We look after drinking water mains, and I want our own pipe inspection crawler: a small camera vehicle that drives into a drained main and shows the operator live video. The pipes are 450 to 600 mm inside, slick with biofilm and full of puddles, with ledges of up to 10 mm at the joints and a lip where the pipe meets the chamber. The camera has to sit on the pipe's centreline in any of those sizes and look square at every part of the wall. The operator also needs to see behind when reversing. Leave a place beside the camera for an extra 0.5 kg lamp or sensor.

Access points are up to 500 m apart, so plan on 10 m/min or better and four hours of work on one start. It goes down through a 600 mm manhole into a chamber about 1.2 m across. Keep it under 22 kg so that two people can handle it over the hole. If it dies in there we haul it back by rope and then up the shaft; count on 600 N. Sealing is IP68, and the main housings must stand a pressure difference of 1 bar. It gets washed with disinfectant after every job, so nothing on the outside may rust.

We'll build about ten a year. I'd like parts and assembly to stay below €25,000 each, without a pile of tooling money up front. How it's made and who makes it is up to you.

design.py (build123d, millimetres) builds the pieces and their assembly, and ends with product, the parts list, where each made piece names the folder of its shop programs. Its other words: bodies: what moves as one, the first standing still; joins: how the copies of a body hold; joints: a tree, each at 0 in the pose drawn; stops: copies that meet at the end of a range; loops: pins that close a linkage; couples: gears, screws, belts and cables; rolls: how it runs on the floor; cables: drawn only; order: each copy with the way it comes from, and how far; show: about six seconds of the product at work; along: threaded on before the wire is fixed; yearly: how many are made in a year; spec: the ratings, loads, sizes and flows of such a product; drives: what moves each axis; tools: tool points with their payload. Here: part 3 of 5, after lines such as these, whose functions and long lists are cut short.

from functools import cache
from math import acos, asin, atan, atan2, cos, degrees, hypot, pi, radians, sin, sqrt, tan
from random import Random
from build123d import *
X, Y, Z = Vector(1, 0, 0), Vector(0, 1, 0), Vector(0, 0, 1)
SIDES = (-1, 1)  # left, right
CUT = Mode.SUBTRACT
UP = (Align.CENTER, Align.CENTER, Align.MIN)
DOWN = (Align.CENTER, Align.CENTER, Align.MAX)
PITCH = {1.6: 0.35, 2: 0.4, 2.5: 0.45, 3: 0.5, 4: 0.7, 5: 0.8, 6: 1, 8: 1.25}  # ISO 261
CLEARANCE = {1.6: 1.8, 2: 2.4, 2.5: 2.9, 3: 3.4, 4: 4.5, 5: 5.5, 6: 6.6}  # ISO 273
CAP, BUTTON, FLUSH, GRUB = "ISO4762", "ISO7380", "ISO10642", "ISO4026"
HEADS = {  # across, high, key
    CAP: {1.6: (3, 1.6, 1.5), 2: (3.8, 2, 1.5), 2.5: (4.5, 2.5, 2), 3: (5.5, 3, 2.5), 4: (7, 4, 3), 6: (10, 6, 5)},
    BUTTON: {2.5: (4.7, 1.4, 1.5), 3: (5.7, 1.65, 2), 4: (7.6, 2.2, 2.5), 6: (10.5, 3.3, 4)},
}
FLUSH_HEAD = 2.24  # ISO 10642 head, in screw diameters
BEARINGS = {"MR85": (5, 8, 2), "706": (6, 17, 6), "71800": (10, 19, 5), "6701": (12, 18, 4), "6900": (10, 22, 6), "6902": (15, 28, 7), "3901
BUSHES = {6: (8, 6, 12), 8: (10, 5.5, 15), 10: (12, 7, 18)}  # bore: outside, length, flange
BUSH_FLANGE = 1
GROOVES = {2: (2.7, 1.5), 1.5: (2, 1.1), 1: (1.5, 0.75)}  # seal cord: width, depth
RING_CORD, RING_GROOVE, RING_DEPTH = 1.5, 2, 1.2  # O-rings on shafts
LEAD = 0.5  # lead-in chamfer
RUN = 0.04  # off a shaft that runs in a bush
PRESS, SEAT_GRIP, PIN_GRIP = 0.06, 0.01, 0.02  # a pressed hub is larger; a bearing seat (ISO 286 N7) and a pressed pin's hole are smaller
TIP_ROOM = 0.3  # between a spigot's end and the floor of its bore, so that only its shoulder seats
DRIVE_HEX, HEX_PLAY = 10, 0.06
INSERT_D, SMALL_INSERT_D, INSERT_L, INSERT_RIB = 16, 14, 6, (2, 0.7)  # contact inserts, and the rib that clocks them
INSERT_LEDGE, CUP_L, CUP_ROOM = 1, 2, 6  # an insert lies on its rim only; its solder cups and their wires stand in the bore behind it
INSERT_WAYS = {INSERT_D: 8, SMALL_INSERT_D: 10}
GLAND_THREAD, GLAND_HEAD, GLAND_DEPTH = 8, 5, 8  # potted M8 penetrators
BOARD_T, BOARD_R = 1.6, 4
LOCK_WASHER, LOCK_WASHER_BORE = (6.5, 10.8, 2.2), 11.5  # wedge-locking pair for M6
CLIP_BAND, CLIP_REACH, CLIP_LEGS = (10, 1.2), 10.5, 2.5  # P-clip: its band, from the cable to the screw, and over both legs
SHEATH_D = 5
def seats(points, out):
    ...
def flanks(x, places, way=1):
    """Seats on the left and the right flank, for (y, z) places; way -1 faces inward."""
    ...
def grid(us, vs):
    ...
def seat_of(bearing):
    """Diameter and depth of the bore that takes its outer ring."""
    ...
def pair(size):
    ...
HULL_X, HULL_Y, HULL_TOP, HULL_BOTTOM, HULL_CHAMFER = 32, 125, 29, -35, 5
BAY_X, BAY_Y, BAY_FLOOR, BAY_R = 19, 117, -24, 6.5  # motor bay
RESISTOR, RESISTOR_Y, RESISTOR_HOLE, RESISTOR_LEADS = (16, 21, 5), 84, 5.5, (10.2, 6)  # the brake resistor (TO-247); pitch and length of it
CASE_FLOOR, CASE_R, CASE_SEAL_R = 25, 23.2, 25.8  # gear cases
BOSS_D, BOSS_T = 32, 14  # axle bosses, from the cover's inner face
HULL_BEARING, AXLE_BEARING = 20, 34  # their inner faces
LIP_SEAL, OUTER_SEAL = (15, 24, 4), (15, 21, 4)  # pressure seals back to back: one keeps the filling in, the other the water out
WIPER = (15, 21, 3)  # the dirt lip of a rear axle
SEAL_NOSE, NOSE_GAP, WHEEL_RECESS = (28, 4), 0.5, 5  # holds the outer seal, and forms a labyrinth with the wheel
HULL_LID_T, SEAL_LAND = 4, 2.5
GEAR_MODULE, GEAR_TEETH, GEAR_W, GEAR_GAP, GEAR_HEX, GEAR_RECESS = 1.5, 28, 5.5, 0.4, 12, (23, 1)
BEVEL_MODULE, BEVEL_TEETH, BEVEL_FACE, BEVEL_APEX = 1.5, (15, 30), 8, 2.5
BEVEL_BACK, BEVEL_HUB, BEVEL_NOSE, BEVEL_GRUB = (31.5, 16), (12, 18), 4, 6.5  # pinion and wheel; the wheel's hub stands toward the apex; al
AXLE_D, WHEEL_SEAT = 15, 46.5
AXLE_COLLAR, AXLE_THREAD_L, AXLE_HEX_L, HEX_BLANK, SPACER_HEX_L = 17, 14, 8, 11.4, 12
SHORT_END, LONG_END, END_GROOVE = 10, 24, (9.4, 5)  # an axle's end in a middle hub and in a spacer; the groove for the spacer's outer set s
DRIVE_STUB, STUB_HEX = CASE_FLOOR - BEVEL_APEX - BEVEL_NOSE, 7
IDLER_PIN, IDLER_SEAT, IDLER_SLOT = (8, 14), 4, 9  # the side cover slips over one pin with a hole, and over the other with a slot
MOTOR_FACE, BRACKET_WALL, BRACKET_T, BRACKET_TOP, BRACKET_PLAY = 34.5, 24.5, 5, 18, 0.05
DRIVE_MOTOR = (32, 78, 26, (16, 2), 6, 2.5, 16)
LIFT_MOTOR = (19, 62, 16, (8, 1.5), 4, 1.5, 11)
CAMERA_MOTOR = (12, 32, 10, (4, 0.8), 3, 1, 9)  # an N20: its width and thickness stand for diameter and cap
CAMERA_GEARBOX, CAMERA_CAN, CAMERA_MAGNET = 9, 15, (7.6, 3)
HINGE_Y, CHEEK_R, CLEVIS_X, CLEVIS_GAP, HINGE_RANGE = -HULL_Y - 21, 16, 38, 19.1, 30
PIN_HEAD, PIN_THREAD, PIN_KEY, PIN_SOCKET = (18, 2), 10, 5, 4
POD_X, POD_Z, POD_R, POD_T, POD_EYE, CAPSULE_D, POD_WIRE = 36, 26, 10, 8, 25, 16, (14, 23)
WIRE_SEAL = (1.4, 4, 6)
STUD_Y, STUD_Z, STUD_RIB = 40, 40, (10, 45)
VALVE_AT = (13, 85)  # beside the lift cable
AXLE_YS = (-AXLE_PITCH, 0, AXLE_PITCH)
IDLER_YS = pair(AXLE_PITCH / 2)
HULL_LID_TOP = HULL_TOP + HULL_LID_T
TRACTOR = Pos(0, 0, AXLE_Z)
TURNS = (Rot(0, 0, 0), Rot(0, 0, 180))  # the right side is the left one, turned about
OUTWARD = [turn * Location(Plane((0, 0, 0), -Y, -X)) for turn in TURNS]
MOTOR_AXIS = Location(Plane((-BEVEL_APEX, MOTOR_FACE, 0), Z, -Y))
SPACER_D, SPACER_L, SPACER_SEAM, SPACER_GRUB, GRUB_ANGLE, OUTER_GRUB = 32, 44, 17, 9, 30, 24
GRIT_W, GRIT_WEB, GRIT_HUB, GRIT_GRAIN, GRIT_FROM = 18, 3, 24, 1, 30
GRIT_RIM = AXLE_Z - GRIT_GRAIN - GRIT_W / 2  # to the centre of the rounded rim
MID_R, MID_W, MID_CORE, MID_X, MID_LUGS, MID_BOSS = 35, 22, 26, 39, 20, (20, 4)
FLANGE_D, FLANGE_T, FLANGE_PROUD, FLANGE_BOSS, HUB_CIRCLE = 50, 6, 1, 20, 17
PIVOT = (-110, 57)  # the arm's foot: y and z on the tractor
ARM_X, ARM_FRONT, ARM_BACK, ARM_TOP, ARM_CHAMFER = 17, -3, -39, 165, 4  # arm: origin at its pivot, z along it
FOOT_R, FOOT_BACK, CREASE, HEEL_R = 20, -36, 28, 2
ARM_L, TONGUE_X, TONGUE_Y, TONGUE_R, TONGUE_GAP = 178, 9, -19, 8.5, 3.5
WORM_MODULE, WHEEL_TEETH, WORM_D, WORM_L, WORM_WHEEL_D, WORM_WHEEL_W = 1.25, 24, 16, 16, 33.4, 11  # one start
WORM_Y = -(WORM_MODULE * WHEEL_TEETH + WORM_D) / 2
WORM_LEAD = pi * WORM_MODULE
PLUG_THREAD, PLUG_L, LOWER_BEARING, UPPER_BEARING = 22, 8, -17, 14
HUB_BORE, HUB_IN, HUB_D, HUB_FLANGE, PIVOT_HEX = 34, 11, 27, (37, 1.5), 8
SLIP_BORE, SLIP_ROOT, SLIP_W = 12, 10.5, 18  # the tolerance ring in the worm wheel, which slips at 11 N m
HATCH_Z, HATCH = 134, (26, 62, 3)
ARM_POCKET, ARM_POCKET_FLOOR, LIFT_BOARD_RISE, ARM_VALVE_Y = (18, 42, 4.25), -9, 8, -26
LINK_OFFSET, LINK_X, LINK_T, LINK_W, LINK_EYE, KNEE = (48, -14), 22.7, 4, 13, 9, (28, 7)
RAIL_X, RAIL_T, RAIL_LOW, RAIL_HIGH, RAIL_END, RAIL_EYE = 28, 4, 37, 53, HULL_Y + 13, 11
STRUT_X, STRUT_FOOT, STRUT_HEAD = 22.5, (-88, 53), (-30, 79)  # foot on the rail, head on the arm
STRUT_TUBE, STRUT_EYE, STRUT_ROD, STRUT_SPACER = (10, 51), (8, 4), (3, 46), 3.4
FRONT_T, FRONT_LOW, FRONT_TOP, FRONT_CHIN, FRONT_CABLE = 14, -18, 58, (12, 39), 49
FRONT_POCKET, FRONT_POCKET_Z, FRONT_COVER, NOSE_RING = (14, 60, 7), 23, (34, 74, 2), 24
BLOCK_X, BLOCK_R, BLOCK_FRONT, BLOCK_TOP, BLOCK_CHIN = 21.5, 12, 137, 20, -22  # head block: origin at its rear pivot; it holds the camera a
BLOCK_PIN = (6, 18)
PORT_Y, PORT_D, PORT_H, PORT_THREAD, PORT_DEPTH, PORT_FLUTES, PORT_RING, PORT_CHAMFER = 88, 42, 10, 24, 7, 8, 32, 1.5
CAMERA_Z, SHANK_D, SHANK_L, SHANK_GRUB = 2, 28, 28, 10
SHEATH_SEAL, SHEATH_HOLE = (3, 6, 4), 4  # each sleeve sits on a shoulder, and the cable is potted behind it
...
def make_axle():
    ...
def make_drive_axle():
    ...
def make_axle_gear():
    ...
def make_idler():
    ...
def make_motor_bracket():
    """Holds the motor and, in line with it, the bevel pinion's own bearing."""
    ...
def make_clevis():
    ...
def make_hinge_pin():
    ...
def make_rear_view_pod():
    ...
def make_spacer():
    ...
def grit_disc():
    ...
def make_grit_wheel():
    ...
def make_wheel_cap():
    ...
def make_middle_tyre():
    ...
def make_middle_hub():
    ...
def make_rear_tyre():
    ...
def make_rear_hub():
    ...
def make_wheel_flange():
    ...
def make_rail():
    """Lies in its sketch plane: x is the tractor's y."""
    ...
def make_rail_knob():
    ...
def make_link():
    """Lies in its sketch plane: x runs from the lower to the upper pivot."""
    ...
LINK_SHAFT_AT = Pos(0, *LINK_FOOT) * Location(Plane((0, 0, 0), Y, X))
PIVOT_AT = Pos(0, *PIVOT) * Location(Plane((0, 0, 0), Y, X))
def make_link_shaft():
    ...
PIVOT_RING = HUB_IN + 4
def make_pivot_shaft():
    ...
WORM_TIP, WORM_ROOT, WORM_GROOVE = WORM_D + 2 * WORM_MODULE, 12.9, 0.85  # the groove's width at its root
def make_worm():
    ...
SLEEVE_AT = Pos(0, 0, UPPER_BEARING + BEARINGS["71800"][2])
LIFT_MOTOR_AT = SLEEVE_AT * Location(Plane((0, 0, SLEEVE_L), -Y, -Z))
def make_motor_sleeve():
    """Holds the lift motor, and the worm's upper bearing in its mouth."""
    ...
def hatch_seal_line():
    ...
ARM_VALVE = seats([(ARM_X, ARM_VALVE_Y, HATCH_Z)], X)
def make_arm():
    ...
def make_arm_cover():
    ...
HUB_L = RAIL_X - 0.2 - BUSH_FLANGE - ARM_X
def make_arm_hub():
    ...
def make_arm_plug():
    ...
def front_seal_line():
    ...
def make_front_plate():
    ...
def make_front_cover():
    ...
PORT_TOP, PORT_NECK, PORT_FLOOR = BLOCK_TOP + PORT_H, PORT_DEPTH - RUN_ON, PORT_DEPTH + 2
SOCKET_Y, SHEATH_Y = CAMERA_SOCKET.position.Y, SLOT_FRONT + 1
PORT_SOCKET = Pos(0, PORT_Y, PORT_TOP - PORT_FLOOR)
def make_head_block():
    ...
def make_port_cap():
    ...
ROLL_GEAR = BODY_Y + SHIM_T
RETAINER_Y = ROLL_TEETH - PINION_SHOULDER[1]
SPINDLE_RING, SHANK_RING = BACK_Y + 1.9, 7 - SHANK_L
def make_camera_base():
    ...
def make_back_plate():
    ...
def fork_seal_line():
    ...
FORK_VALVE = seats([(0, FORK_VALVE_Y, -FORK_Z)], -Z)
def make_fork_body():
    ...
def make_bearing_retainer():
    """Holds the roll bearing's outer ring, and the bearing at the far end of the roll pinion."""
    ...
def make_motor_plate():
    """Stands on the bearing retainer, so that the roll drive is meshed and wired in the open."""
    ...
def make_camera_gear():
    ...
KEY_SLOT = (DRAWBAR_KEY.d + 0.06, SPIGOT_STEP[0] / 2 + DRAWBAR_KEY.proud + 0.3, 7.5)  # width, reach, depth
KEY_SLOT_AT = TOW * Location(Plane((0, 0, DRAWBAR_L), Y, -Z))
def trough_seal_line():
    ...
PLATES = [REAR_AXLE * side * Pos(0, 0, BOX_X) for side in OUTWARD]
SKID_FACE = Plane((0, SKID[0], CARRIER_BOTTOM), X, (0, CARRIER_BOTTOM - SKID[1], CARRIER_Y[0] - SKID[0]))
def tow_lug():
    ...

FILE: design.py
def make_carrier():
    with BuildPart() as carrier:
        with Locations((0, sum(CARRIER_Y) / 2, BOX_BOTTOM)):
            Box(2 * BOX_X, CARRIER_Y[1] - CARRIER_Y[0], BOX_BOTTOM - CARRIER_BOTTOM, align=DOWN)
        chamfer(carrier.edges().group_by(Axis.Z)[-1].filter_by(Axis.Y), CARRIER_CHAMFER)
        split(bisect_by=SKID_FACE, keep=Keep.BOTTOM)
        add(tow_lug())
        with BuildSketch(Plane.XY.offset(CARRIER_BOTTOM)):  # the lug's root
            with Locations((0, CARRIER_Y[1])):
                Rectangle(2 * (LUG_X + LUG_ROOT), 2 * LUG_ROOT)
            with Locations(*grid(pair(LUG_X + LUG_ROOT), [CARRIER_Y[1] + LUG_ROOT])):
                Circle(LUG_ROOT, mode=CUT)
        extrude(amount=LUG_TOP - CARRIER_BOTTOM)
        top = Plane.XY.offset(BOX_BOTTOM)
        sink(top, room(*TROUGH, 6.5), BOX_BOTTOM - TROUGH_STEP[1])
        sink(top, room(*TROUGH[:2], TROUGH_STEP[0], 6.5), BOX_BOTTOM - TROUGH_TAIL[1])
        sink(top, room(TROUGH[0], TROUGH_TAIL[0], TROUGH_STEP[0], 6.5), BOX_BOTTOM - TROUGH_FLOOR)
        groove(top, trough_seal_line(), 2)
        shoulder = [TOW * seat for seat in seats([(0, 0, DRAWBAR_L)], -Z)]
        step = SPIGOT_STEP[1] + 0.5
        bore(shoulder, SPIGOT_STEP[0], step, lead=LEAD)
        bore([shoulder[0] * Pos(0, 0, -step)], SPIGOT[0], SPIGOT[1] + TIP_ROOM - step, lead=LEAD)
        keyway(KEY_SLOT_AT, *KEY_SLOT)
        insert_seat(TOW * DRAWBAR_SOCKET, SMALL_INSERT_D, behind=10)
        grubs = DRAWBAR_GRUBS.moved(TOW)
        tap_grub(grubs, above=0, past=0)
        bore([seat * Pos(0, 0, 30) for seat in grubs.seats], CLEARANCE[6], 30)
        tether = seats([(0, CARRIER_Y[0], TETHER_Z)], -Y)
        bore(tether, TETHER_THREAD, 10)
        bore(tether, TETHER_THREAD - 1, TROUGH[1] - CARRIER_Y[0] + 1)
        clear(BOX_SCREWS, sunk=25)
        for screws in (PLATE_SCREWS.moved(*PLATES), TAIL_SCREWS, CONVERTER_SCREWS):
            tap(screws)
    return carrier.part


def box_outline():
    with BuildSketch() as outline:
        Polygon(*BOX_PLAN, *[(-x, y) for x, y in BOX_PLAN[::-1]], align=None)
    return outline.sketch


def facets(third):
    """The left and the right lower facet at the seam of box and cap; their normals point outward."""
    planes = []
    for s in SIDES:
        a, b, c = (Vector(s * x, y, z) for x, y, z in ((*BOX_PLAN[0], FACET_SEAM), (FACET_FOOT, BOX_REAR, BOX_BOTTOM), third))
        normal = (b - a).cross(c - a).normalized()
        planes.append(Plane(a, z_dir=normal if normal.X * s > 0 else -normal))
    return planes


BOX_FACETS = facets((*BOX_PLAN[1], FACET_BOX))
CAP_FACETS = facets((CAP_X, CAP_REAR, FACET_CAP))
PANEL = seats([(x, BOX_FRONT, PANEL_Z) for x in (-PANEL_X, 0, PANEL_X)], Y)  # charge socket, main switch, fill valve
RELIEF = seats([(0, BOX_FRONT, RELIEF_Z)], Y)


def lid_seal_line():
    return room(ROOM_X, *UPPER_ROOM, ROOM_R, SEAL_LAND)


def cap_seal_line():
    return rounded(CAP_POCKET[0] + 4.6, CAP_POCKET[1] + 4.6, 6.55, (0, CAP_POCKET_Z))

def make_box():
    with BuildPart() as box:
        extrude(Plane.XY.offset(BOX_BOTTOM) * box_outline(), amount=BOX_TOP - BOX_BOTTOM)
        with Locations(*[Location((s * BOX_X, 0, BOX_BOTTOM), (0, 45, 0)) for s in SIDES]):
            Box(BOX_CHAMFER * 2**0.5, 400, BOX_CHAMFER * 2**0.5, mode=CUT)  # the long lower chamfers
        for plane in BOX_FACETS:
            split(bisect_by=plane, keep=Keep.BOTTOM)
        with Locations((0, NOTCH_Y, NOTCH_Z)):
            Box(100, 40, 60, align=(Align.CENTER, Align.MIN, Align.MAX), mode=CUT)
        top = Plane.XY.offset(BOX_TOP)
        sink(top, room(ROOM_X, *UPPER_ROOM, ROOM_R), BOX_TOP - DECK_Z)
        sink(top, room(ROOM_X, *LOWER_ROOM, ROOM_R), BOX_TOP - ROOM_FLOOR)
        sink(top, oblong(36, 2 * ROOM_R, (0, RISER_Y + RISER_D / 2 + 1 - ROOM_R)), BOX_TOP - ROOM_FLOOR)  # cable well
        groove(top, lid_seal_line(), 2)
        bore(seats([(0, RISER_Y, BOX_BOTTOM)], -Z), RISER_D, ROOM_FLOOR - BOX_BOTTOM)
        bore(seats([(0, BOX_REAR, REAR_WIRE_Z)], -Y), 8, UPPER_ROOM[0] - BOX_REAR)
        bore(PANEL[:2], PANEL_THREAD, 12)
        bore(PANEL[2:], GLAND_THREAD, 12)
        thread(RELIEF, GLAND_THREAD, GLAND_DEPTH)
        bore(RELIEF, GLAND_THREAD - PITCH[GLAND_THREAD], BOX_FRONT - RISER_Y)  # into the cable well
        for screws in (LID_SCREWS, CAP_SCREWS, BOX_SCREWS, NOSE_SCREWS, DECK_SCREWS):
            tap(screws)
    return box.part


def make_box_lid():
    with BuildPart() as lid:
        extrude(Plane.XY.offset(BOX_TOP) * box_outline(), amount=LID_T)
        chamfer(lid.edges().group_by(Axis.Z)[-1].sort_by(Axis.Y)[1:], LID_CHAMFER)
        clear(LID_SCREWS, sunk=3)
    return lid.part


def make_rear_cap():
    top, floor = BOX_TOP + LID_T, CAP_REAR + RECESS
    with BuildPart() as cap:
        with BuildSketch(Plane.YZ):
            Polygon((CAP_REAR, BOX_BOTTOM), (BOX_REAR, BOX_BOTTOM), (BOX_REAR, top), (BOX_REAR - CAP_LAND, top), (CAP_REAR, CAP_BROW), align=None)
        extrude(amount=BOX_X, both=True)
        with BuildSketch():
            Polygon((-CAP_X, CAP_REAR), (CAP_X, CAP_REAR), BOX_PLAN[0], (-BOX_PLAN[0][0], BOX_REAR), align=None)
        extrude(amount=2 * top, both=True, mode=Mode.INTERSECT)
        for plane in CAP_FACETS:
            split(bisect_by=plane, keep=Keep.BOTTOM)
        inside = facing_ahead(BOX_REAR)
        sink(inside, rounded(*CAP_POCKET[:2], 4.25, (0, CAP_POCKET_Z)), CAP_POCKET[2])
        groove(inside, cap_seal_line(), 2)
        sink(facing_back(CAP_REAR), oblong(*EYES, (0, EYES_Z)), RECESS)
        sink(facing_back(CAP_REAR), oblong(*GAUGE, (0, GAUGE_Z)), RECESS)
        eyes = seats([(x, floor, EYES_Z) for x in pair(EYE_X)], -Y)
        bore(eyes, PANE[0] + 0.4, PANE[1] + PANE_ROOM)
        bore(eyes, 14.1, 12)
        sink(facing_back(floor), oblong(GAUGE_STRIP[0] + 0.4, GAUGE_STRIP[1] + 0.4, (0, GAUGE_Z)), GAUGE_STRIP[2] + PANE_ROOM)
        sink(facing_back(floor), oblong(5, 20, (0, GAUGE_Z)), 12)
        clear(CAP_SCREWS, sunk=10)
        chamfer([edge for rim in cap.faces().sort_by(Axis.Y)[0].inner_wires() for edge in rim.edges()], LEAD)
        for screws in (EYES_SCREWS, GAUGE_SCREWS, REAR_BOARD_SCREWS):
            tap(screws)
    return cap.part


def make_camera_bezel():
    with BuildPart() as bezel:
        extrude(facing_back(CAP_REAR + RECESS) * oblong(EYES[0] - 0.6, EYES[1] - 0.6, (0, EYES_Z)), amount=BEZEL_T, dir=-Y)
        bore(seats([(x, CAP_REAR, EYES_Z) for x in pair(EYE_X)], -Y), EYE_D, RECESS)
        clear(EYES_SCREWS)
    return bezel.part


def make_gauge_bezel():
    with BuildPart() as bezel:
        extrude(facing_back(CAP_REAR + RECESS) * oblong(GAUGE[0] - 0.6, GAUGE[1] - 0.6, (0, GAUGE_Z)), amount=BEZEL_T, dir=-Y)
        sink(facing_back(CAP_REAR), oblong(*GAUGE_SLOT, (0, GAUGE_Z)), RECESS)
        clear(GAUGE_SCREWS)
    return bezel.part


def gauge_seal_line():
    return oblong(GAUGE_STRIP[0] - PANE_CORD, GAUGE_STRIP[1] - PANE_CORD, (0, GAUGE_Z))


def make_gauge_strip():
    with BuildPart() as strip:
        extrude(facing_ahead(CAP_REAR + RECESS) * oblong(*GAUGE_STRIP[:2], (0, GAUGE_Z)), amount=GAUGE_STRIP[2], dir=Y)
    return strip.part


def make_nose_block():
    with BuildPart() as block:
        with Locations((0, NOTCH_Y, BOX_BOTTOM + 0.2)):
            Box(2 * BOX_X, CARRIER_Y[1] - NOTCH_Y, NOTCH_Z - BOX_BOTTOM - 0.5, align=(Align.CENTER, Align.MIN, Align.MIN))
        chamfer(block.edges().group_by(Axis.Y)[-1], 1.5)
        sink(facing_back(NOTCH_Y), rounded(56, 35, 6.5, (0, (NOTCH_Z + BOX_BOTTOM) / 2)), 19)
        clear(NOSE_SCREWS, sunk=10)
    return block.part


PLATE_NOSE = PLATE_T + PLATE_BOSS[1] + SEAL_NOSE[1]


def make_side_plate():
    tip, high = PLATE_BOSS
    with BuildPart() as plate:
        with BuildSketch() as outline:
            Circle(PLATE_R)
            with Locations((0, (PLATE_TOP - PLATE_R) / 2)):
                Rectangle(2 * PLATE_Y, PLATE_TOP + PLATE_R)
            fillet([v for v in outline.vertices() if abs(v.X) < PLATE_Y - 1 and abs(v.Y - PLATE_TOP) < 0.01], 12)
        extrude(amount=PLATE_T)
        chamfer([e for e in plate.edges().group_by(Axis.Z)[-1] if abs(e.center().X) > PLATE_Y - 0.01], PLATE_END)
        turn((0, PLATE_T), (tip + 2 * high, PLATE_T), (tip, PLATE_T + high), (SEAL_NOSE[0], PLATE_T + high), (SEAL_NOSE[0], PLATE_NOSE, LEAD), (0, PLATE_NOSE))
        inside = seats([(0, 0, 0)], -Z)
        bore(inside, seat_of("3901")[0], REAR_BEARING + BEARINGS["3901"][2] - BOX_X, lead=LEAD)
        bore(inside, WIPER[0] + 3, PLATE_NOSE)  # packed with grease
        bore(seats([(0, 0, PLATE_NOSE)], Z), *WIPER[1:], lead=0.3)
        clear(PLATE_SCREWS, sunk=5)
    return plate.part


SLEEVE_FROM, SLEEVE_TO = REAR_BEARING + BEARINGS["3901"][2], REAR_SEAT + WHEEL_RECESS


def make_rear_axle():
    """Its end stays off the spacer's floor, so that the wheel bolt clamps bearing and seal sleeve."""
    seat, (collar, t) = SLEEVE_TO - REAR_BEARING - 0.2, REAR_COLLAR
    with BuildPart() as shaft:
        turn((0, -t), (collar, -t, 0.3), (collar, 0), (REAR_AXLE_D, 0), (REAR_AXLE_D, seat - 1), *axle_end(seat, LONG_END))
        six_flats(DRIVE_HEX, seat, seat + AXLE_HEX_L)
        thread(seats([(0, 0, seat + LONG_END)], Z), 6, AXLE_THREAD_L)
    return shaft.part


def make_seal_sleeve():
    length = SLEEVE_TO - SLEEVE_FROM
    with BuildPart() as sleeve:
        turn((REAR_AXLE_D + RUN, 0), (WIPER[0], 0, 0.3), (WIPER[0], length), (REAR_AXLE_D + RUN, length))
    return sleeve.part


CAP_HOLLOW = (20, 1)  # and its floor


def make_bearing_cap():
    """Shuts the back of the rear bearing, and holds its outer ring."""
    d, length, (hollow, floor) = BEARINGS["3901"][1] - 2 * RUN, REAR_BEARING - BOX_X, CAP_HOLLOW
    with BuildPart() as cap:
        turn((0, 0), (d, 0), (d, length, 0.3), (hollow, length), (hollow, floor), (0, floor))
    return cap.part


def make_tail_fork():
    """Its ears are skids that guard the tether socket; the recovery rope is shackled to their eyes."""
    y, eye = CARRIER_Y[0], Vector(TAIL_EYE)

    def tangent(point, side):
        way = Vector(point) - eye
        return eye + way.normalized().rotate(Axis.Z, side * degrees(acos(TAIL_EYE_R / way.length))) * TAIL_EYE_R

    with BuildPart() as fork:
        with BuildSketch(Plane.YZ) as side:
            Polygon(TAIL_HEEL, (y, SKID[1]), (y, TAIL_TOP), (y - TAIL_BASE, TAIL_TOP), TAIL_NECK, tangent(TAIL_NECK, 1), tangent(TAIL_HEEL, -1), align=None)
            fillet([v for v in side.vertices() if TAIL_HEEL[0] - 1 < v.X < TAIL_NECK[0] + 1], 8)
            with Locations(TAIL_EYE):
                Circle(TAIL_EYE_R)
                Circle(4, mode=CUT)
        extrude(amount=TAIL_X, both=True)
        with Locations((0, y - TAIL_BASE, 0)):
            Box(2 * (TAIL_X - TAIL_EAR), 100, 100, align=(Align.CENTER, Align.MAX, Align.CENTER), mode=CUT)
        bore(seats([(0, y, TETHER_Z)], Y), 18.4, TAIL_BASE)
        clear(TAIL_SCREWS)
    return fork.part


def make_deck():
    with BuildPart() as deck:
        extrude(Plane.XY.offset(DECK_Z) * room(ROOM_X, UPPER_ROOM[0], DECK_FRONT, ROOM_R, -0.5), amount=DECK_T)  # lifts out past the main switch
        sink(Plane.XY.offset(DECK_Z + DECK_T), oblong(30, 12, (0, RISER_Y)), DECK_T)
        clear(DECK_SCREWS)
        bore(DECK_BOARD_SCREWS.seats, DECK_INSERT[0], 2 * DECK_BOARD_SCREWS.length)
    return deck.part


def make_battery_pad():
    with BuildPart() as pad:
        extrude(rounded(*PAD[:2], 5), amount=PAD[2])
    return pad.part


# ---------------------------------------------------------------- boards
LIFT_BOARD_HOLE, LAMP_BOARD_HOLE = (0, 0, 5), (0, 0, LENS_D + 0.4)
CAMERA_BOARD_HOLE = (0, -CAMERA_BOARD_Z, 6)
REAR_BOARD_HOLE = (-EYE_X, EYES_Z - REAR_BOARD_AT.position.Z, 6)


def bare_board(board, screws, *openings):
    w, h, holes = board
    with BuildPart() as laminate:
        with BuildSketch():
            RectangleRounded(w, h, BOARD_R)
            with Locations(*holes):
                Circle(screws.d / 2 + 0.1, mode=CUT)
            for x, y, d in openings:
                with Locations((x, y)):
                    Circle(d / 2, mode=CUT)
        extrude(amount=BOARD_T)
    return laminate.part


def make_drive_board():
    (waist, reach, r), w = DRIVE_WAIST, DRIVE_BOARD[0]
    with BuildPart() as laminate:
        add(bare_board(DRIVE_BOARD, DRIVE_BOARD_SCREWS))
        for x in pair(waist + w / 2):
            extrude(rounded(w, 2 * reach, r, (x, 0)), amount=BOARD_T, mode=CUT)
    return laminate.part


def make_lift_board():
    return bare_board(LIFT_BOARD, LIFT_BOARD_SCREWS, LIFT_BOARD_HOLE)


def make_camera_board():
    return bare_board(CAMERA_BOARD, CAMERA_BOARD_SCREWS, CAMERA_BOARD_HOLE)


def make_lamp_board():
    return bare_board(LAMP_BOARD, LAMP_SCREWS, LAMP_BOARD_HOLE)


def make_power_board():
    return bare_board(POWER_BOARD, DECK_BOARD_SCREWS)


def make_rear_board():
    return bare_board(REAR_BOARD, REAR_BOARD_SCREWS, REAR_BOARD_HOLE)


# ---------------------------------------------------------------- bought parts
@cache
def make_screw(standard, d, length):
    with BuildPart() as screw:
        tip = [(0, -length), (d, -length, 0.12 * d)]
        if standard == GRUB:
            turn(*tip, (d, 0), (0, 0))
            top, key = 0, d / 2
        elif standard == FLUSH:
            turn(*tip, (d, (1 - FLUSH_HEAD) * d / 2), (FLUSH_HEAD * d, 0), (0, 0))
            top, key = 0, 2 * d / 3
        else:
            across, top, key = HEADS[standard][d]
            crown = [(across, top, 0.1 * d)] if standard == CAP else [(across, 0.15 * top), (0.85 * across, 0.55 * top), (0.5 * across, top)]
            turn(*tip, (d, 0), (across, 0), *crown, (0, top))
        hexagon(key, top - 0.4 * d, top, CUT)
    return screw.part


def fitted(screws, *frames):
    return [frame * seat * make_screw(screws.standard, screws.d, screws.length) for frame in frames for seat in screws.seats]


@cache
def make_ring(inside, outside, length, edge=0):
    """Washers, shims, sleeves, dowels and panes."""
    rim = (edge,) if edge else ()
    with BuildPart() as ring:
        turn((inside, 0), (outside, 0, *rim), (outside, length, *rim), (inside, length))
    return ring.part


def make_dowel(d, length):
    return make_ring(0, d, length, d / 10)


def pinned(dowels, *frames):
    return [frame * seat * Pos(0, 0, dowels.proud - dowels.length) * make_dowel(dowels.d, dowels.length) for frame in frames for seat in dowels.seats]


def make_pull_dowel(d, length):
    with BuildPart() as dowel:
        add(make_dowel(d, length))
        bore(seats([(0, 0, 0)], -Z), 4, 6)  # M4, for the puller
    return dowel.part


def make_deck_insert():
    (outside, length), inside = DECK_INSERT, DECK_BOARD_SCREWS.d
    with BuildPart() as insert:
        turn((inside, -length), (outside, -length), (outside, 0), (inside, 0))
    return insert.part


def make_inner_ring(size):
    d, outside, w = BEARINGS[size]
    shoulder = d + 0.32 * (outside - d)
    with BuildPart() as ring:
        turn((d, 0, 0.2), (shoulder, 0), (shoulder, w), (d, w, 0.2))
    return ring.part


def make_outer_ring(size):
    d, outside, w = BEARINGS[size]
    return make_ring(d + 0.32 * (outside - d) + 0.5, outside, w, 0.3)


def ball_rows(play=0):
    """The paths of the rear bearing's two rows of balls."""
    d, outside, w = BEARINGS["3901"]
    with BuildPart() as rows:
        with Locations((0, 0, w / 4), (0, 0, 3 * w / 4)):
            Torus((d + outside) / 4, (outside - d) / 8 + play)
    return rows.part


def make_rear_inner_ring():
    with BuildPart() as ring:
        add(make_inner_ring("3901"))
        add(ball_rows())
    return ring.part


def make_rear_outer_ring():
    with BuildPart() as ring:
        add(make_outer_ring("3901"))
        add(ball_rows(0.02), mode=CUT)
    return ring.part


@cache
def make_bush(d):
    outside, length, flange = BUSHES[d]
    with BuildPart() as bush:
        turn((d, BUSH_FLANGE - length), (outside, BUSH_FLANGE - length, LEAD), (outside, 0), (flange, 0), (flange, BUSH_FLANGE), (d, BUSH_FLANGE))
    return bush.part


@cache
def make_o_ring(d):
    with BuildPart() as ring:
        Torus((d + RING_CORD) / 2, RING_CORD / 2)
    return ring.part


def make_cord(line, d):
    """A spliced seal cord, on the floor of its groove under z = 0."""
    path = Pos(0, 0, d / 2 - GROOVES[d][1]) * line.face().outer_wire()
    with BuildPart() as cord:
        with BuildSketch(Plane(path @ 0, z_dir=path % 0)):
            Circle(d / 2)
        sweep(path=path)
    return cord.part


def make_grit(way):
    """The layer of carbide grains on a grit wheel; way 1: the outer face and half the rim, -1: the other half."""
    count, chance = 96, Random(way)  # grains round the wheel
    rows = [(GRIT_FROM + (GRIT_RIM - GRIT_FROM) * k / 6, GRIT_W, 0, 1) for k in range(6 * (way > 0))]
    rows += [(GRIT_RIM + GRIT_W / 2 * sin(a), GRIT_W / 2 * (1 + way * cos(a)), sin(a), way * cos(a)) for a in (pi * k / 8 for k in range(5))]

    def grain(j, k):
        r, z, outward, upward = rows[j]
        high = 0.25 if j == 0 else GRIT_GRAIN if (k + j) % 3 == 0 else chance.uniform(0.25, 0.6)
        a = 2 * pi * (k + j % 2 / 2 + chance.uniform(-0.25, 0.25)) / count
        return (r + high * outward) * cos(a), (r + high * outward) * sin(a), z + high * upward

    rings = [[grain(j, k) for k in range(count)] for j in range(len(rows))]
    sides = [rings[0], rings[-1]]
    for j, (a, b) in enumerate(zip(rings, rings[1:])):
        for k in range(count):
            sides += [(a[k - 1], a[k], b[k]), (a[k - 1], b[k], b[k - 1])] if j % 2 else [(a[k - 1], a[k], b[k - 1]), (a[k], b[k], b[k - 1])]
    with BuildPart() as layer:
        add(Solid(Shell([Face(Wire.make_polygon(corners)) for corners in sides])).fix())
        add(grit_disc(), mode=CUT)
        Cylinder(rows[0][0] - 0.2, 3 * GRIT_W, mode=CUT)
    return layer.part


def make_lip_seal(d, outside, w):
    """Its back lies on z = 0, and its lip points up."""
    across = lambda share: d + share * (outside - d)
    with BuildPart() as seal:
        turn((across(0.3), 0), (outside, 0, 0.3), (outside, w, 0.3), (across(0.75), w), (across(0.75), 0.3 * w), (across(0.4), 0.3 * w), (across(0.45), 0.9 * w), (across(0.3), 0.9 * w), (d, 0.65 * w), (across(0.3), 0.3 * w))
    return seal.part


def make_gear_motor(motor, screws):
    """Front face on z = 0, with its encoder cap at the far end."""
    d, length, cap, (boss, proud), shaft = motor[:5]
    with BuildPart() as case:
        joint, back = -0.42 * length, -0.88 * length
        turn((0, -length), (cap, -length, LEAD), (cap, back), (d - 0.4, back, LEAD), (d - 0.4, joint), (d, joint), (d, 0, 0.3), (boss, 0), (boss, proud), (shaft + 0.1, proud), (shaft + 0.1, -5), (0, -5))
        bore(screws.seats, screws.d, screws.length + 0.5)
    return case.part


def make_camera_motor():
    """Front face on z = 0: gearbox, motor, encoder board and magnet."""
    w, length, t, (boss, proud), shaft = CAMERA_MOTOR[:5]
    with BuildPart() as case:
        Box(w, t, CAMERA_GEARBOX, align=DOWN)
        with BuildSketch(Plane.XY.offset(-CAMERA_GEARBOX)):
            Circle(w / 2)
            Rectangle(2 * w, t, mode=Mode.INTERSECT)
        extrude(amount=-CAMERA_CAN)
        with Locations((0, 0, -CAMERA_GEARBOX - CAMERA_CAN)):
            Box(w, t, length - CAMERA_GEARBOX - CAMERA_CAN - CAMERA_MAGNET[1], align=DOWN)
        with Locations((0, 0, -length)):
            Cylinder(CAMERA_MAGNET[0] / 2, CAMERA_MAGNET[1], align=UP)
        Cylinder(boss / 2, proud, align=UP)
        bore(seats([(0, 0, proud)], Z), shaft + 0.1, proud + 5)
        bore(SMALL_MOTOR_SCREWS.seats, SMALL_MOTOR_SCREWS.d, SMALL_MOTOR_SCREWS.length + 0.5)
    return case.part


def make_motor_shaft(motor):
    d, flat, length = motor[4:]
    with BuildPart() as shaft:
        turn((0, -4.9), (d, -4.9), (d, length, 0.1 * d), (0, length))
        with Locations((flat, 0, motor[3][1] + 1)):
            Box(d, d, length, align=(Align.MIN, Align.CENTER, Align.MIN), mode=CUT)
    return shaft.part


def make_bevel(k):
    """Straight bevel gear with its apex at the origin; k: 0 the pinion, with a D bore, 1 the wheel, with a hexagon bore. The pair runs in an adhesive gear grease."""
    count, cone = BEVEL_TEETH[k], hypot(*BEVEL_TEETH) / 2  # in modules
    slope = atan2(count, BEVEL_TEETH[1 - k])
    virtual, toe = count / cos(slope), cone - BEVEL_FACE / BEVEL_MODULE
    at = lambda far, high: (2 * BEVEL_MODULE * (far * sin(slope) + high * cos(slope)), BEVEL_MODULE * (far * cos(slope) - high * sin(slope)))

    def gap(z):
        points = []
        for side, heights in ((-1, (-1.25, -0.5, 0, 0.5, 1.2)), (1, (1.2, 0.5, 0, -0.5, -1.25))):
            for high in heights:
                a = pi / count + side * (pi / count - half_tooth(1, virtual, virtual / 2 + high, 0.14) / cos(slope))
                r = z * tan(slope + atan(high / cone))
                points.append((r * cos(a), r * sin(a)))
        return points

    with BuildPart() as cutter:
        for z in (at(toe - 1, 1)[1], at(cone + 1, -1.5)[1]):
            with BuildSketch(Plane.XY.offset(z)):
                Polygon(*gap(z), align=None)
        loft(ruled=True)
    with BuildPart() as gear:
        heel, journal = at(cone, -2), BEARINGS["6900"][0] + SEAT_GRIP
        back = [(BEVEL_HUB[k], BEVEL_BACK[k], 0.3)] if k else [(BEVEL_HUB[k], BRACKET_WALL), (journal, BRACKET_WALL), (journal, BEVEL_BACK[k], 0.3)]
        turn((0, at(toe, -1.4)[1]), at(toe, -1.4), at(toe, toe / cone), at(cone, 1), heel, (BEVEL_HUB[k], heel[1]), *back, (0, BEVEL_BACK[k]))
        if k:
            turn((0, BEVEL_NOSE), (BEVEL_HUB[k], BEVEL_NOSE, 0.3), (BEVEL_HUB[k], heel[1]), (0, heel[1]))
            hexagon(STUB_HEX + HEX_PLAY, 0, BEVEL_BACK[k], CUT)
            tap_grub(WHEEL_GRUBS)
        else:
            extrude(Rot(0, 0, -90) * d_hole(DRIVE_MOTOR, 0.02), amount=BEVEL_BACK[k], mode=CUT)
        with PolarLocations(0, count):
            add(cutter.part, mode=CUT)
    return gear.part


def worm_gap(z):
    """Corners of a tooth gap of the worm wheel, so far from its middle plane: all that the worm's thread sweeps as the two turn."""
    pitch_r, reach = WORM_MODULE * WHEEL_TEETH / 2, sqrt((WORM_TIP / 2 + 0.25) ** 2 - z * z)
    root, rim = -WORM_Y - reach, WORM_WHEEL_D / 2 + 0.2

    def flank(r, side):
        angles = []
        for k in range(-40, 41):
            ahead = sqrt(r * r - root * root) * k / 40
            off = -WORM_Y - sqrt(r * r - ahead * ahead)  # from the worm's axis
            half = (WORM_LEAD / 2 + WORM_BACKLASH) / 2 - (hypot(off, z) - WORM_D / 2) * tan(radians(20))
            angles.append(asin(ahead / r) + (WORM_LEAD * atan2(z, off) / 2 / pi + side * half - ahead) / pitch_r)
        a = side * max(side * angle for angle in angles)
        return r * cos(a), r * sin(a)

    radii = [root + (rim - root) * share for share in (0, 0.12, 0.35, 0.55, 0.78, 1)]
    return [flank(r, -1) for r in radii] + [flank(r, 1) for r in radii[::-1]]


def make_worm_wheel():
    """Throated, so that the worm bears along lines."""
    half, end = WORM_WHEEL_W / 2, HUB_IN - 0.2
    with BuildPart() as cutter:
        for k in range(-2, 3):
            with BuildSketch(Plane.XY.offset(k * (half + 0.1) / 2)):
                Polygon(*worm_gap(k * (half + 0.1) / 2), align=None)
        loft()
    with BuildPart() as wheel:
        turn((0, -end), (16, -end, LEAD), (16, -half), (WORM_WHEEL_D, -half), (WORM_WHEEL_D, half), (16, half), (16, end, LEAD), (0, end))
        Torus(-WORM_Y, WORM_D / 2 - WORM_MODULE, mode=CUT)
        with PolarLocations(0, WHEEL_TEETH, 180 / WHEEL_TEETH):
            add(cutter.part, mode=CUT)
        bore(seats([(0, 0, end)], Z), SLIP_BORE, 2 * HUB_IN, lead=0.3)
    return wheel.part


def make_gland(cable):
    with BuildPart() as gland:
        turn((0, -6), (GLAND_THREAD, -6, 0.7), (GLAND_THREAD, 0), (0, 0))
        hexagon(11, 0, GLAND_HEAD - 1.5)
        turn((0, 0), (9.5, 0), (9.5, GLAND_HEAD, LEAD), (0, GLAND_HEAD))
        bore(seats([(0, 0, GLAND_HEAD)], Z), cable + 0.2, 20)
    return gland.part


def make_valve(high):
    with BuildPart() as valve:
        turn((0, -4), (GLAND_THREAD, -4, 0.7), (GLAND_THREAD, 0), (9, 0), (9, high, LEAD), (0, high))
        hexagon(11, 0, high / 3)
    return valve.part


def make_insert(d, pins):
    """Mating face on z = 0, body below. The place beside the rib has no contact, so a pair mates one way only."""
    (w, high), ways = INSERT_RIB, INSERT_WAYS[d]
    with BuildPart() as insert:
        turn((0, -INSERT_L), (d, -INSERT_L, LEAD), (d, 0), (0, 0))
        Box(d / 2 + high, w, INSERT_L, align=(Align.MIN, Align.CENTER, Align.MAX))
        with PolarLocations(0.33 * d, ways, 360 / (ways + 1), 360 * ways / (ways + 1)):
            Cylinder(0.55, INSERT_L + CUP_L, align=DOWN)  # solder cups
            if pins:
                Cylinder(0.5, 3, align=UP)
            else:
                Cylinder(0.55, 3.5, align=DOWN, mode=CUT)
    return insert.part


def make_capsule(d, length):
    """A sealed camera or lamp; its window lies on z = 0."""
    with BuildPart() as capsule:
        turn((0, -length), (d, -length, LEAD), (d, 0), (d - 3, 0), (d - 4, -1), (5, -1), (3, -0.3), (0, -0.3))
    return capsule.part


def make_panel_part(d, head, high, length):
    """Switch or socket with a threaded neck; the panel's face is z = 0."""
    with BuildPart() as unit:
        turn((0, -length), (d - 2.5, -length), (d - 2.5, -8), (d, -8, 0.7), (d, 0), (head, 0), (head, high / 3, LEAD), (head - 3, high / 3), (head - 3, high, 1), (0, high))
    return unit.part


def make_shoulder_screw(d, length, thread_d, thread_l, head):
    """The shoulder seats on z = 0."""
    with BuildPart() as screw:
        turn((0, -thread_l), (thread_d, -thread_l, 0.4), (thread_d, 0), (d - RUN, 0), (d - RUN, length), (head, length), (head, length + 2.5, 0.4), (0, length + 2.5))
        hexagon(d / 2, length + 0.5, length + 2.5, CUT)
    return screw.part


def strut_eye(way):
    d, t = STRUT_EYE
    with BuildPart() as eye:
        Cylinder(d / 2, t, rotation=(0, 90, 0))
        Box(t, 5, d, align=UP if way > 0 else DOWN)
        Cylinder(2.02, t, rotation=(0, 90, 0), mode=CUT)
    return eye.part


def make_strut_tube():
    (d, length), neck = STRUT_TUBE, STRUT_EYE[0]
    with BuildPart() as tube:
        turn((0, neck), (d, neck, 1.5), (d, neck + length, 0.8), (STRUT_ROD[0] + 0.1, neck + length), (STRUT_ROD[0] + 0.1, neck + 2), (0, neck + 2))
        add(strut_eye(1))
    return tube.part


def make_strut_rod():
    (d, length), neck = STRUT_ROD, STRUT_EYE[0]
    with BuildPart() as rod:
        with Locations((0, 0, -neck)):
            Cylinder(d / 2, length, align=DOWN)
        add(strut_eye(-1))
    return rod.part


def make_circlip():
    """DIN 471 10 x 1, with its lugs."""
    inner, lug, back, gap = CLIP_GROOVE[0] / 2, 3.3, 1.8, 2.4
    with BuildPart() as clip:
        with BuildSketch():
            with Locations((-0.2 * back, 0)):
                Circle(inner + 0.8 * back)
            Rectangle(2 * inner, gap + 6, align=(Align.MIN, Align.CENTER))
            Circle(inner + lug, mode=Mode.INTERSECT)
            Circle(inner, mode=CUT)
            Rectangle(2 * inner, gap, align=(Align.MIN, Align.CENTER), mode=CUT)
            with Locations(*grid([6], pair(2.7))):
                Circle(0.75, mode=CUT)
        extrude(amount=1)
    return clip.part


CLIP_AXIS = SHEATH_D / 2 + CLIP_BAND[1]


def make_cable_clip():
    """A P-clip, drawn shut; its cable runs along y."""
    w = CLIP_BAND[0]
    with BuildPart() as clip:
        with BuildSketch(Plane.XZ):
            Rectangle(CLIP_REACH + w / 2, CLIP_LEGS, align=(Align.MIN, Align.MIN))
            with Locations((0, CLIP_AXIS)):
                Circle(CLIP_AXIS)
                Circle(SHEATH_D / 2, mode=CUT)
        extrude(amount=w / 2, both=True)
        fillet(clip.edges().filter_by(Axis.Z).group_by(Axis.X)[-1], 0.4 * w)
        clear(CLIP_SCREW)
    return clip.part


def make_brake_resistor():
    """Lies on z = 0, with its screw hole at the origin."""
    (w, length, t), (pitch, lead) = RESISTOR, RESISTOR_LEADS
    with BuildPart() as resistor:
        with Locations((0, -RESISTOR_HOLE, 0)):
            Box(w, length, t, align=(Align.CENTER, Align.MIN, Align.MIN))
        with Locations(*[(x, length - RESISTOR_HOLE, t / 2) for x in pair(pitch / 2)]):
            Box(1.5, lead, 0.8, align=(Align.CENTER, Align.MIN, Align.CENTER))
        bore(seats([(0, 0, t)], Z), 3.6, t)
    return resistor.part


def make_slip_ring():
    d, length, stem = SLIP_RING
    with BuildPart() as capsule:
        turn((0, -length), (d, -length), (d, 0, 0.3), (stem + 0.1, 0), (stem + 0.1, -8), (0, -8))
    return capsule.part


def make_slip_ring_rotor():
    return make_ring(3, SLIP_RING[2], FORK_LEDGE - BASE_T + 7.9)


def make_zoom_block():
    side, length = ZOOM
    with BuildPart() as block:
        extrude(facing_ahead(HEAD_FLOOR) * rounded(side, side, 1.5), amount=length, dir=Y)
        extrude(facing_ahead(HEAD_FLOOR) * rounded(HEAD_POCKET[0] - 0.6, 6, 1), amount=2, dir=Y)
        extrude(facing_ahead(HEAD_FLOOR) * disc(LENS_D), amount=HEAD_FLAT + FACE_T - WINDOW_T - HEAD_FLOOR - 0.3, dir=Y)
        clear(ZOOM_SCREWS)
    return block.part


def make_lamp_window():
    with BuildPart() as pane:
        extrude(oblong(*LAMP_WINDOW), amount=WINDOW_T)
    return pane.part


def make_battery():
    """Twelve 26650 cells, two wide, two high and three long, in a shrunk sleeve."""
    with BuildPart() as pack:
        with BuildSketch(Plane.XZ):
            with GridLocations(CELL_D, CELL_D, 2, 2):
                Circle(CELL_D / 2)
            Rectangle(CELL_D, 2 * CELL_D - 4)
            Rectangle(2 * CELL_D - 4, CELL_D)
        extrude(amount=PACK_L / 2, both=True)
    return pack.part


def make_unit(board, screws, t, high):
    """A bought electronic unit: its base plate and what stands on it."""
    w, h, holes = board
    with BuildPart() as unit:
        extrude(rounded(w, h, 2), amount=t)
        Box(w - 4, h - 18, high, align=UP)
        bore(seats([(x, y, t) for x, y in holes], Z), CLEARANCE[screws.d], t)
    return unit.part


# ---------------------------------------------------------------- places
def out(frames, z, spin=0):
    return [frame * Pos(0, 0, z) * Rot(0, 0, spin) for frame in frames]


def within(frame, places):
    return [frame * place for place in places]


def copies(piece, places):
    return [place * piece for place in places]


AXLES = [TRACTOR * Pos(0, y, 0) * side for side in OUTWARD for y in AXLE_YS]  # left rear to front, then right
MIDDLES = AXLES[1::3]
CORNERS = [frame for frame in AXLES if not any(frame is m for m in MIDDLES)]
IDLERS = [TRACTOR * Pos(0, y, 0) * side for side in OUTWARD for y in IDLER_YS]
COVERS = out(within(TRACTOR, OUTWARD), HULL_X)
BRACKETS = within(TRACTOR, TURNS)
DRIVE_MOTORS = [frame * MOTOR_AXIS for frame in BRACKETS]
PINIONS = [frame * Location(Plane((-BEVEL_APEX, 0, 0), X, Y)) for frame in BRACKETS]

REAR_AXLES = within(MODULE * REAR_AXLE, OUTWARD)
SPACERS = out(CORNERS, WHEEL_SEAT, 180) + out(REAR_AXLES, REAR_SEAT)
GRIT_WHEELS, FLANGES = out(SPACERS[:4], SPACER_L), out(SPACERS[4:], SPACER_L)
REAR_RACES = out(REAR_AXLES, REAR_BEARING)
ARM_HUBS = within(ARM, flanks(ARM_X, [(0, 0)]))
STRUT_TUBES, STRUT_RODS = ([Location(Plane(end + X * s * STRUT_X, X, STRUT_WAY)) for s in SIDES] for end in (STRUT_HIGH, STRUT_LOW))
STRUT_PINS = within(ARM, flanks(ARM_X, [STRUT_HEAD])) + within(TRACTOR, flanks(RAIL_X, [STRUT_FOOT], -1))
BASE = CAMERA * AHEAD
FORK_CHEEKS = within(CAMERA, CHEEKS)
SMALL_MOTORS = within(CAMERA, [ROLL_MOTOR, TILT_MOTOR])
SMALL_SHAFTS = out(SMALL_MOTORS[:1], 0, 180 / PINION_TEETH) + SMALL_MOTORS[1:]
SOCKETS = [TRACTOR * NOSE_SOCKET, BLOCK * CAMERA_SOCKET, BLOCK * PORT_SOCKET]
CLUTCHES = [BASE * Pos(0, 0, ROLL_GEAR), FORK_CHEEKS[0] * Pos(0, 0, TILT_GEAR)]
CAMERA_GEARS = [CLUTCHES[0] * Pos(0, 0, CLUTCH[2]) * FLIP, CLUTCHES[1]]
SMALL_RACES = [seat * Pos(0, 0, z) for seat in (BASE * Pos(ROLL_REACH, 0, RETAINER_Y), FORK_CHEEKS[0] * Pos(TILT_REACH, 0, CHEEK_FLOOR)) for z in (-BEARINGS["MR85"][2], PINION_SPAN)]
WHEEL_BOLTS = GRIT_BOLT.moved(*GRIT_WHEELS).seats + REAR_BOLT.moved(*FLANGES).seats
CLIPS = [TRACTOR * LID_CLIP, ARM * ARM_CLIP]
WINDOWS = HEAD * facing_ahead(HEAD_FLAT + FACE_T - WINDOW_T).location
GLANDS = within(TRACTOR, seats([(0, -HULL_Y, 0), (0, HULL_Y - FRONT_CHIN[0], FRONT_CABLE)], -Y)) + within(ARM, seats([(0, ARM_FRONT, HATCH_Z)], Y))
POD_EYES = within(TRACTOR, seats([(x, -HULL_Y - POD_T, POD_Z) for x in pair(POD_EYE)], -Y))
PANES = within(MODULE, seats([(x, CAP_REAR + RECESS, EYES_Z) for x in pair(EYE_X)], Y))
PACK_Z = ROOM_FLOOR + PAD_FITTED + CELL_D
GEAR_X = CASE_FLOOR + GEAR_GAP

if __name__ == "__main__":
    assembly = Compound(children=[
        TRACTOR * make_hull(),  # Hull-1
        TRACTOR * make_hull_lid(),  # Hull lid-1
        TRACTOR * Pos(0, 0, HULL_TOP) * make_cord(hull_seal_line(), 2),  # Hull seal-1
        *fitted(HULL_LID_SCREWS, TRACTOR),  # Hull lid screw
        *copies(make_side_cover(), COVERS),  # Side cover
        *copies(make_cord(side_seal_line(), 2), [frame * FLIP for frame in COVERS]),  # Side seal
        *fitted(COVER_SCREWS, *COVERS),  # Side screw
        *copies(make_axle(), out(CORNERS, CASE_FLOOR)),  # Axle
        *copies(make_drive_axle(), out(MIDDLES, CASE_FLOOR)),  # Drive axle
        *copies(make_axle_gear(), out(AXLES, GEAR_X)),  # Axle gear
        *copies(make_outer_ring("6900"), out(AXLES, HULL_BEARING)),  # Hull bearing outer
        *copies(make_inner_ring("6900"), out(AXLES, HULL_BEARING)),  # Hull bearing inner
        *copies(make_outer_ring("6902"), out(AXLES, AXLE_BEARING)),  # Axle bearing outer
        *copies(make_inner_ring("6902"), out(AXLES, AXLE_BEARING)),  # Axle bearing inner
        *copies(make_lip_seal(*LIP_SEAL), [frame * FLIP for frame in out(AXLES, HULL_X + SEAL_SHOULDER + LIP_SEAL[2])]),  # Axle seal
        *copies(make_lip_seal(*OUTER_SEAL), out(AXLES, HULL_X + BOSS_T + SEAL_NOSE[1] - OUTER_SEAL[2])),  # Axle wiper
        *copies(make_idler(), out(IDLERS, GEAR_X, 180 / GEAR_TEETH)),  # Idler
        *copies(make_bush(8), out(IDLERS, GEAR_X + GEAR_W)),  # Idler bush
        *copies(make_dowel(*IDLER_PIN), out(IDLERS, CASE_FLOOR - IDLER_SEAT)),  # Idler pin
        *copies(make_bevel(1), out(MIDDLES, BEVEL_APEX)),  # Bevel wheel
        *fitted(WHEEL_GRUBS, *out(MIDDLES, BEVEL_APEX)),  # Bevel wheel screw
        *copies(make_bevel(0), PINIONS),  # Bevel pinion
        *copies(make_outer_ring("6900"), out(PINIONS, BRACKET_WALL)),  # Pinion bearing outer
        *copies(make_inner_ring("6900"), out(PINIONS, BRACKET_WALL)),  # Pinion bearing inner
        *copies(make_gear_motor(DRIVE_MOTOR, DRIVE_MOTOR_SCREWS), DRIVE_MOTORS),  # Drive motor
        *copies(make_motor_shaft(DRIVE_MOTOR), DRIVE_MOTORS),  # Drive motor shaft
        *fitted(DRIVE_MOTOR_SCREWS, *DRIVE_MOTORS),  # Drive motor screw
        *copies(make_motor_bracket(), BRACKETS),  # Motor bracket
        *fitted(BRACKET_SCREWS, *BRACKETS),  # Bracket screw
        *pinned(BRACKET_PIN, TRACTOR),  # Bracket pin
        TRACTOR * DRIVE_BOARD_AT * make_drive_board(),  # Drive board-1
        *fitted(DRIVE_BOARD_SCREWS, TRACTOR),  # Drive board screw
        TRACTOR * Pos(0, RESISTOR_Y, BAY_FLOOR) * make_brake_resistor(),  # Brake resistor-1
        *fitted(RESISTOR_SCREW, TRACTOR),  # Resistor screw
        *copies(make_valve(9), [TRACTOR * Pos(*VALVE_AT, HULL_LID_TOP), MODULE * PANEL[2]]),  # Fill valve
        CAMERA * FORK_VALVE[0] * make_valve(3),  # Camera valve-1
        MODULE * RELIEF[0] * make_valve(7.5),  # Relief valve-1
        *copies(make_gland(SHEATH_D), GLANDS),  # Penetrator
        *copies(make_insert(INSERT_D, False), SOCKETS),  # Socket insert
        *copies(make_insert(INSERT_D, True), [TRACTOR * NOSE_SOCKET * FLIP, BLOCK * SHANK_TIP * FLIP]),  # Plug insert
        TRACTOR * make_clevis(),  # Clevis-1
        *fitted(CLEVIS_SCREWS, TRACTOR),  # Clevis screw
        *fitted(CLEVIS_BOLTS, TRACTOR),  # Clevis bolt
        *copies(make_hinge_pin(), within(TRACTOR, flanks(CLEVIS_X - PIN_HEAD[1], [(HINGE_Y, 0)]))),  # Hinge pin
        *copies(make_ring(*WIRE_SEAL), within(TRACTOR, seats([(x, -HULL_Y, POD_WIRE[1]) for x in pair(POD_WIRE[0])], Y))),  # Wire seal
        TRACTOR * make_rear_view_pod(),  # Rear view pod-1
        *fitted(POD_SCREWS, TRACTOR),  # Pod screw
        POD_EYES[0] * make_capsule(CAPSULE_D, POD_T),  # Reversing camera-1
        POD_EYES[1] * make_capsule(CAPSULE_D, POD_T),  # Reversing lamp-1
        *copies(make_spacer(), SPACERS),  # Spacer
        *fitted(SPACER_GRUBS, *SPACERS) + fitted(OUTER_GRUBS, *SPACERS),  # Spacer screw
        *copies(make_grit_wheel(), GRIT_WHEELS),  # Grit wheel
        *copies(make_grit(1), GRIT_WHEELS),  # Outer grit
        *copies(make_grit(-1), GRIT_WHEELS),  # Inner grit
        *copies(make_wheel_cap(), out(GRIT_WHEELS, GRIT_W)),  # Wheel cap
        *fitted(GRIT_BOLT, *GRIT_WHEELS) + fitted(REAR_BOLT, *FLANGES),  # Wheel bolt
        *copies(make_ring(*LOCK_WASHER), out(WHEEL_BOLTS, -LOCK_WASHER[2])),  # Lock washer
        *copies(make_middle_hub(), out(MIDDLES, MID_X)),  # Middle hub
        *copies(make_middle_tyre(), out(MIDDLES, MID_X)),  # Middle tyre
        *copies(make_ring(6.4, 12, 1.6), out(MIDDLES, MID_X + MID_W + MID_BOSS[1])),  # Middle washer
        *fitted(MID_BOLT, *out(MIDDLES, MID_X)),  # Middle bolt
        *copies(make_wheel_flange(), FLANGES),  # Wheel flange
        *copies(make_rear_hub(), out(FLANGES, FLANGE_PROUD)),  # Rear hub
        *copies(make_rear_tyre(), out(FLANGES, FLANGE_PROUD)),  # Rear tyre
        *fitted(HUB_SCREWS, *FLANGES),  # Hub screw
        *copies(make_rail(), [TRACTOR * Location(Plane((x, 0, 0), Y, X)) for x in (-RAIL_X - RAIL_T, RAIL_X)]),  # Rail
        *fitted(RAIL_SCREWS, TRACTOR),  # Rail screw
        *copies(make_ring(4.3, 12, 1), within(TRACTOR, flanks(RAIL_X + RAIL_T, [PIVOT]))),  # Pivot washer
        *fitted(PIVOT_SCREWS, TRACTOR),  # Pivot screw
        *copies(make_rail_knob(), within(TRACTOR, flanks(RAIL_X + RAIL_T, [(STUD_Y, STUD_Z)]))),  # Rail knob
        TRACTOR * make_front_plate(),  # Front plate-1
        *fitted(FRONT_SCREWS, TRACTOR),  # Front plate screw
        *pinned(FRONT_PINS, TRACTOR),  # Front plate pin
        TRACTOR * facing_back(HULL_Y).location * make_cord(disc(NOSE_RING), 2),  # Nose seal-1
        TRACTOR * make_front_cover(),  # Front cover-1
        TRACTOR * facing_ahead(HULL_Y + FRONT_T).location * make_cord(front_seal_line(), 1),  # Front cover seal-1
        *fitted(FRONT_COVER_SCREWS, TRACTOR),  # Front cover screw
        TRACTOR * LINK_SHAFT_AT * make_link_shaft(),  # Link shaft-1
        *fitted(SADDLE_SCREWS, TRACTOR),  # Saddle screw
        *copies(make_link(), [LINK * Location(Plane((x, 0, 0), Z, X)) for x in (-LINK_X - LINK_T, LINK_X)]),  # Link
        *copies(make_bush(8), within(LINK, flanks(LINK_X, [(0, 0), (0, LINK_L)], -1))),  # Link bush
        *copies(make_shoulder_screw(8, 6, 5, 7, 13), within(BLOCK, flanks(BLOCK_X, [LINK_OFFSET]))),  # Link pin
        TRACTOR * PIVOT_AT * make_pivot_shaft(),  # Pivot shaft-1
        TRACTOR * PIVOT_AT * Pos(0, 0, -SLIP_W / 2) * make_ring(SLIP_ROOT - RUN, SLIP_BORE + RUN, SLIP_W, 0.3),  # Tolerance ring-1
        TRACTOR * PIVOT_AT * make_worm_wheel(),  # Worm wheel-1
        *copies(make_o_ring(7.5), [TRACTOR * PIVOT_AT * Pos(0, 0, z) for z in pair(PIVOT_RING)]),  # Pivot seal
        ARM * make_arm(),  # Arm-1
        *copies(make_arm_hub(), ARM_HUBS),  # Arm hub
        *copies(make_bush(10), out(ARM_HUBS, HUB_L)),  # Hub bush
        *copies(make_o_ring(31.5), out(ARM_HUBS, HUB_IN - ARM_X)),  # Hub seal
        ARM * ARM_VALVE[0] * make_valve(3),  # Arm valve-1
        *copies(make_cable_clip(), CLIPS),  # Cable clip
        *fitted(CLIP_SCREW, *CLIPS),  # Clip screw
        *copies(make_bush(6), within(ARM, flanks(TONGUE_X, [(TONGUE_Y, ARM_L)]))),  # Tongue bush
        WORM * Pos(0, 0, -FOOT_R) * make_arm_plug(),  # Arm plug-1
        WORM * make_worm(),  # Worm-1
        *fitted(GREASE_GRUBS, ARM),  # Grease screw
        WORM * Pos(0, 0, LOWER_BEARING) * make_outer_ring("706"),  # Lower worm bearing outer-1
        WORM * Pos(0, 0, LOWER_BEARING) * make_inner_ring("706"),  # Lower worm bearing inner-1
        WORM * Pos(0, 0, UPPER_BEARING) * make_outer_ring("71800"),  # Upper worm bearing outer-1
        WORM * Pos(0, 0, UPPER_BEARING) * make_inner_ring("71800"),  # Upper worm bearing inner-1
        WORM * SLEEVE_AT * make_motor_sleeve(),  # Motor sleeve-1
        *fitted(SLEEVE_GRUBS, ARM),  # Sleeve screw
        WORM * LIFT_MOTOR_AT * make_gear_motor(LIFT_MOTOR, LIFT_MOTOR_SCREWS),  # Lift motor-1
        WORM * LIFT_MOTOR_AT * make_motor_shaft(LIFT_MOTOR),  # Lift motor shaft-1
        *fitted(LIFT_MOTOR_SCREWS, WORM * LIFT_MOTOR_AT),  # Lift motor screw
        ARM * LIFT_BOARD_AT * make_lift_board(),  # Lift board-1
        *copies(make_ring(2.2, 4, LIFT_BOARD_RISE), within(ARM, on_board(LIFT_BOARD, LIFT_BOARD_AT, -LIFT_BOARD_RISE))),  # Lift board spacer
        *fitted(LIFT_BOARD_SCREWS, ARM),  # Lift board screw
        ARM * make_arm_cover(),  # Arm cover-1
        ARM * facing_back(ARM_BACK).location * make_cord(hatch_seal_line(), 1),  # Arm cover seal-1
        *fitted(HATCH_SCREWS, ARM),  # Arm cover screw
        *copies(make_ring(*SHEATH_SEAL), [WORM * Pos(0, 0, ARM_TOP + 2) * FLIP, BLOCK * seats([(0, SHEATH_Y, CAMERA_Z)], Y)[0]]),  # Cable seal
        *copies(make_strut_tube(), STRUT_TUBES),  # Gas spring tube
        *copies(make_strut_rod(), STRUT_RODS),  # Gas spring rod
        *copies(make_ring(4.1, 7, STRUT_SPACER), STRUT_PINS),  # Strut spacer
        *copies(make_shoulder_screw(4, 8, 3, 4, 7), STRUT_PINS),  # Strut pin
        BLOCK * make_head_block(),  # Head block-1
        *copies(make_pull_dowel(*BLOCK_PIN), within(BLOCK, flanks(BLOCK_X, [(0, 0)], -1))),  # Block pin
        BLOCK * Pos(0, PORT_Y, PORT_TOP) * make_port_cap(),  # Port cap-1
        BLOCK * Pos(0, PORT_Y, PORT_TOP) * make_cord(disc(PORT_RING), 2),  # Port seal-1
        *fitted(SHANK_GRUBS, BLOCK),  # Camera lock screw
        *pinned(CAMERA_KEY, BLOCK),  # Camera key
        BASE * make_camera_base(),  # Camera base-1
        BASE * Pos(0, 0, SHANK_RING) * make_o_ring(21.5),  # Shank seal-1
        BASE * Pos(0, 0, SPINDLE_RING) * make_o_ring(20.5),  # Spindle seal-1
        BASE * Pos(0, 0, BODY_Y - BEARINGS["roll"][2]) * make_outer_ring("roll"),  # Roll bearing outer-1
        BASE * Pos(0, 0, BODY_Y - BEARINGS["roll"][2]) * make_inner_ring("roll"),  # Roll bearing inner-1
        BASE * Pos(0, 0, BODY_Y) * make_ring(10.5, 25, SHIM_T),  # Roll shim-1
        *copies(make_camera_gear(), CAMERA_GEARS),  # Camera gear
        *copies(make_ring(CLUTCH[0] - RUN, CLUTCH[1] + RUN, CLUTCH[2], 0.2), CLUTCHES),  # Clutch ring
        CLUTCHES[0] * Pos(0, 0, CLUTCH[2]) * make_circlip(),  # Roll circlip-1
        CLUTCHES[1] * Pos(0, 0, CLUTCH[2]) * make_circlip(),  # Tilt circlip-1
        BASE * Pos(0, 0, BASE_T) * make_slip_ring(),  # Slip ring-1
        BASE * Pos(0, 0, BASE_T - 7.9) * make_slip_ring_rotor(),  # Slip ring rotor-1
        CAMERA * make_back_plate(),  # Back plate-1
        CAMERA * facing_ahead(BODY_Y).location * make_cord(fork_seal_line(), 1),  # Fork seal-1
        *fitted(BACK_SCREWS, CAMERA),  # Back plate screw
        *pinned(BACK_PINS, CAMERA),  # Back plate pin
        CAMERA * make_fork_body(),  # Fork body-1
        CAMERA * make_bearing_retainer(),  # Bearing retainer-1
        CAMERA * make_motor_plate(),  # Motor plate-1
        *fitted(MOTOR_PLATE_SCREWS, CAMERA),  # Motor plate screw
        *pinned(MOTOR_PLATE_PINS, CAMERA),  # Motor plate pin
        *copies(make_camera_motor(), SMALL_MOTORS),  # Camera motor
        *copies(make_motor_shaft(CAMERA_MOTOR), SMALL_SHAFTS),  # Camera motor shaft
        *fitted(SMALL_MOTOR_SCREWS, *SMALL_MOTORS),  # Camera motor screw
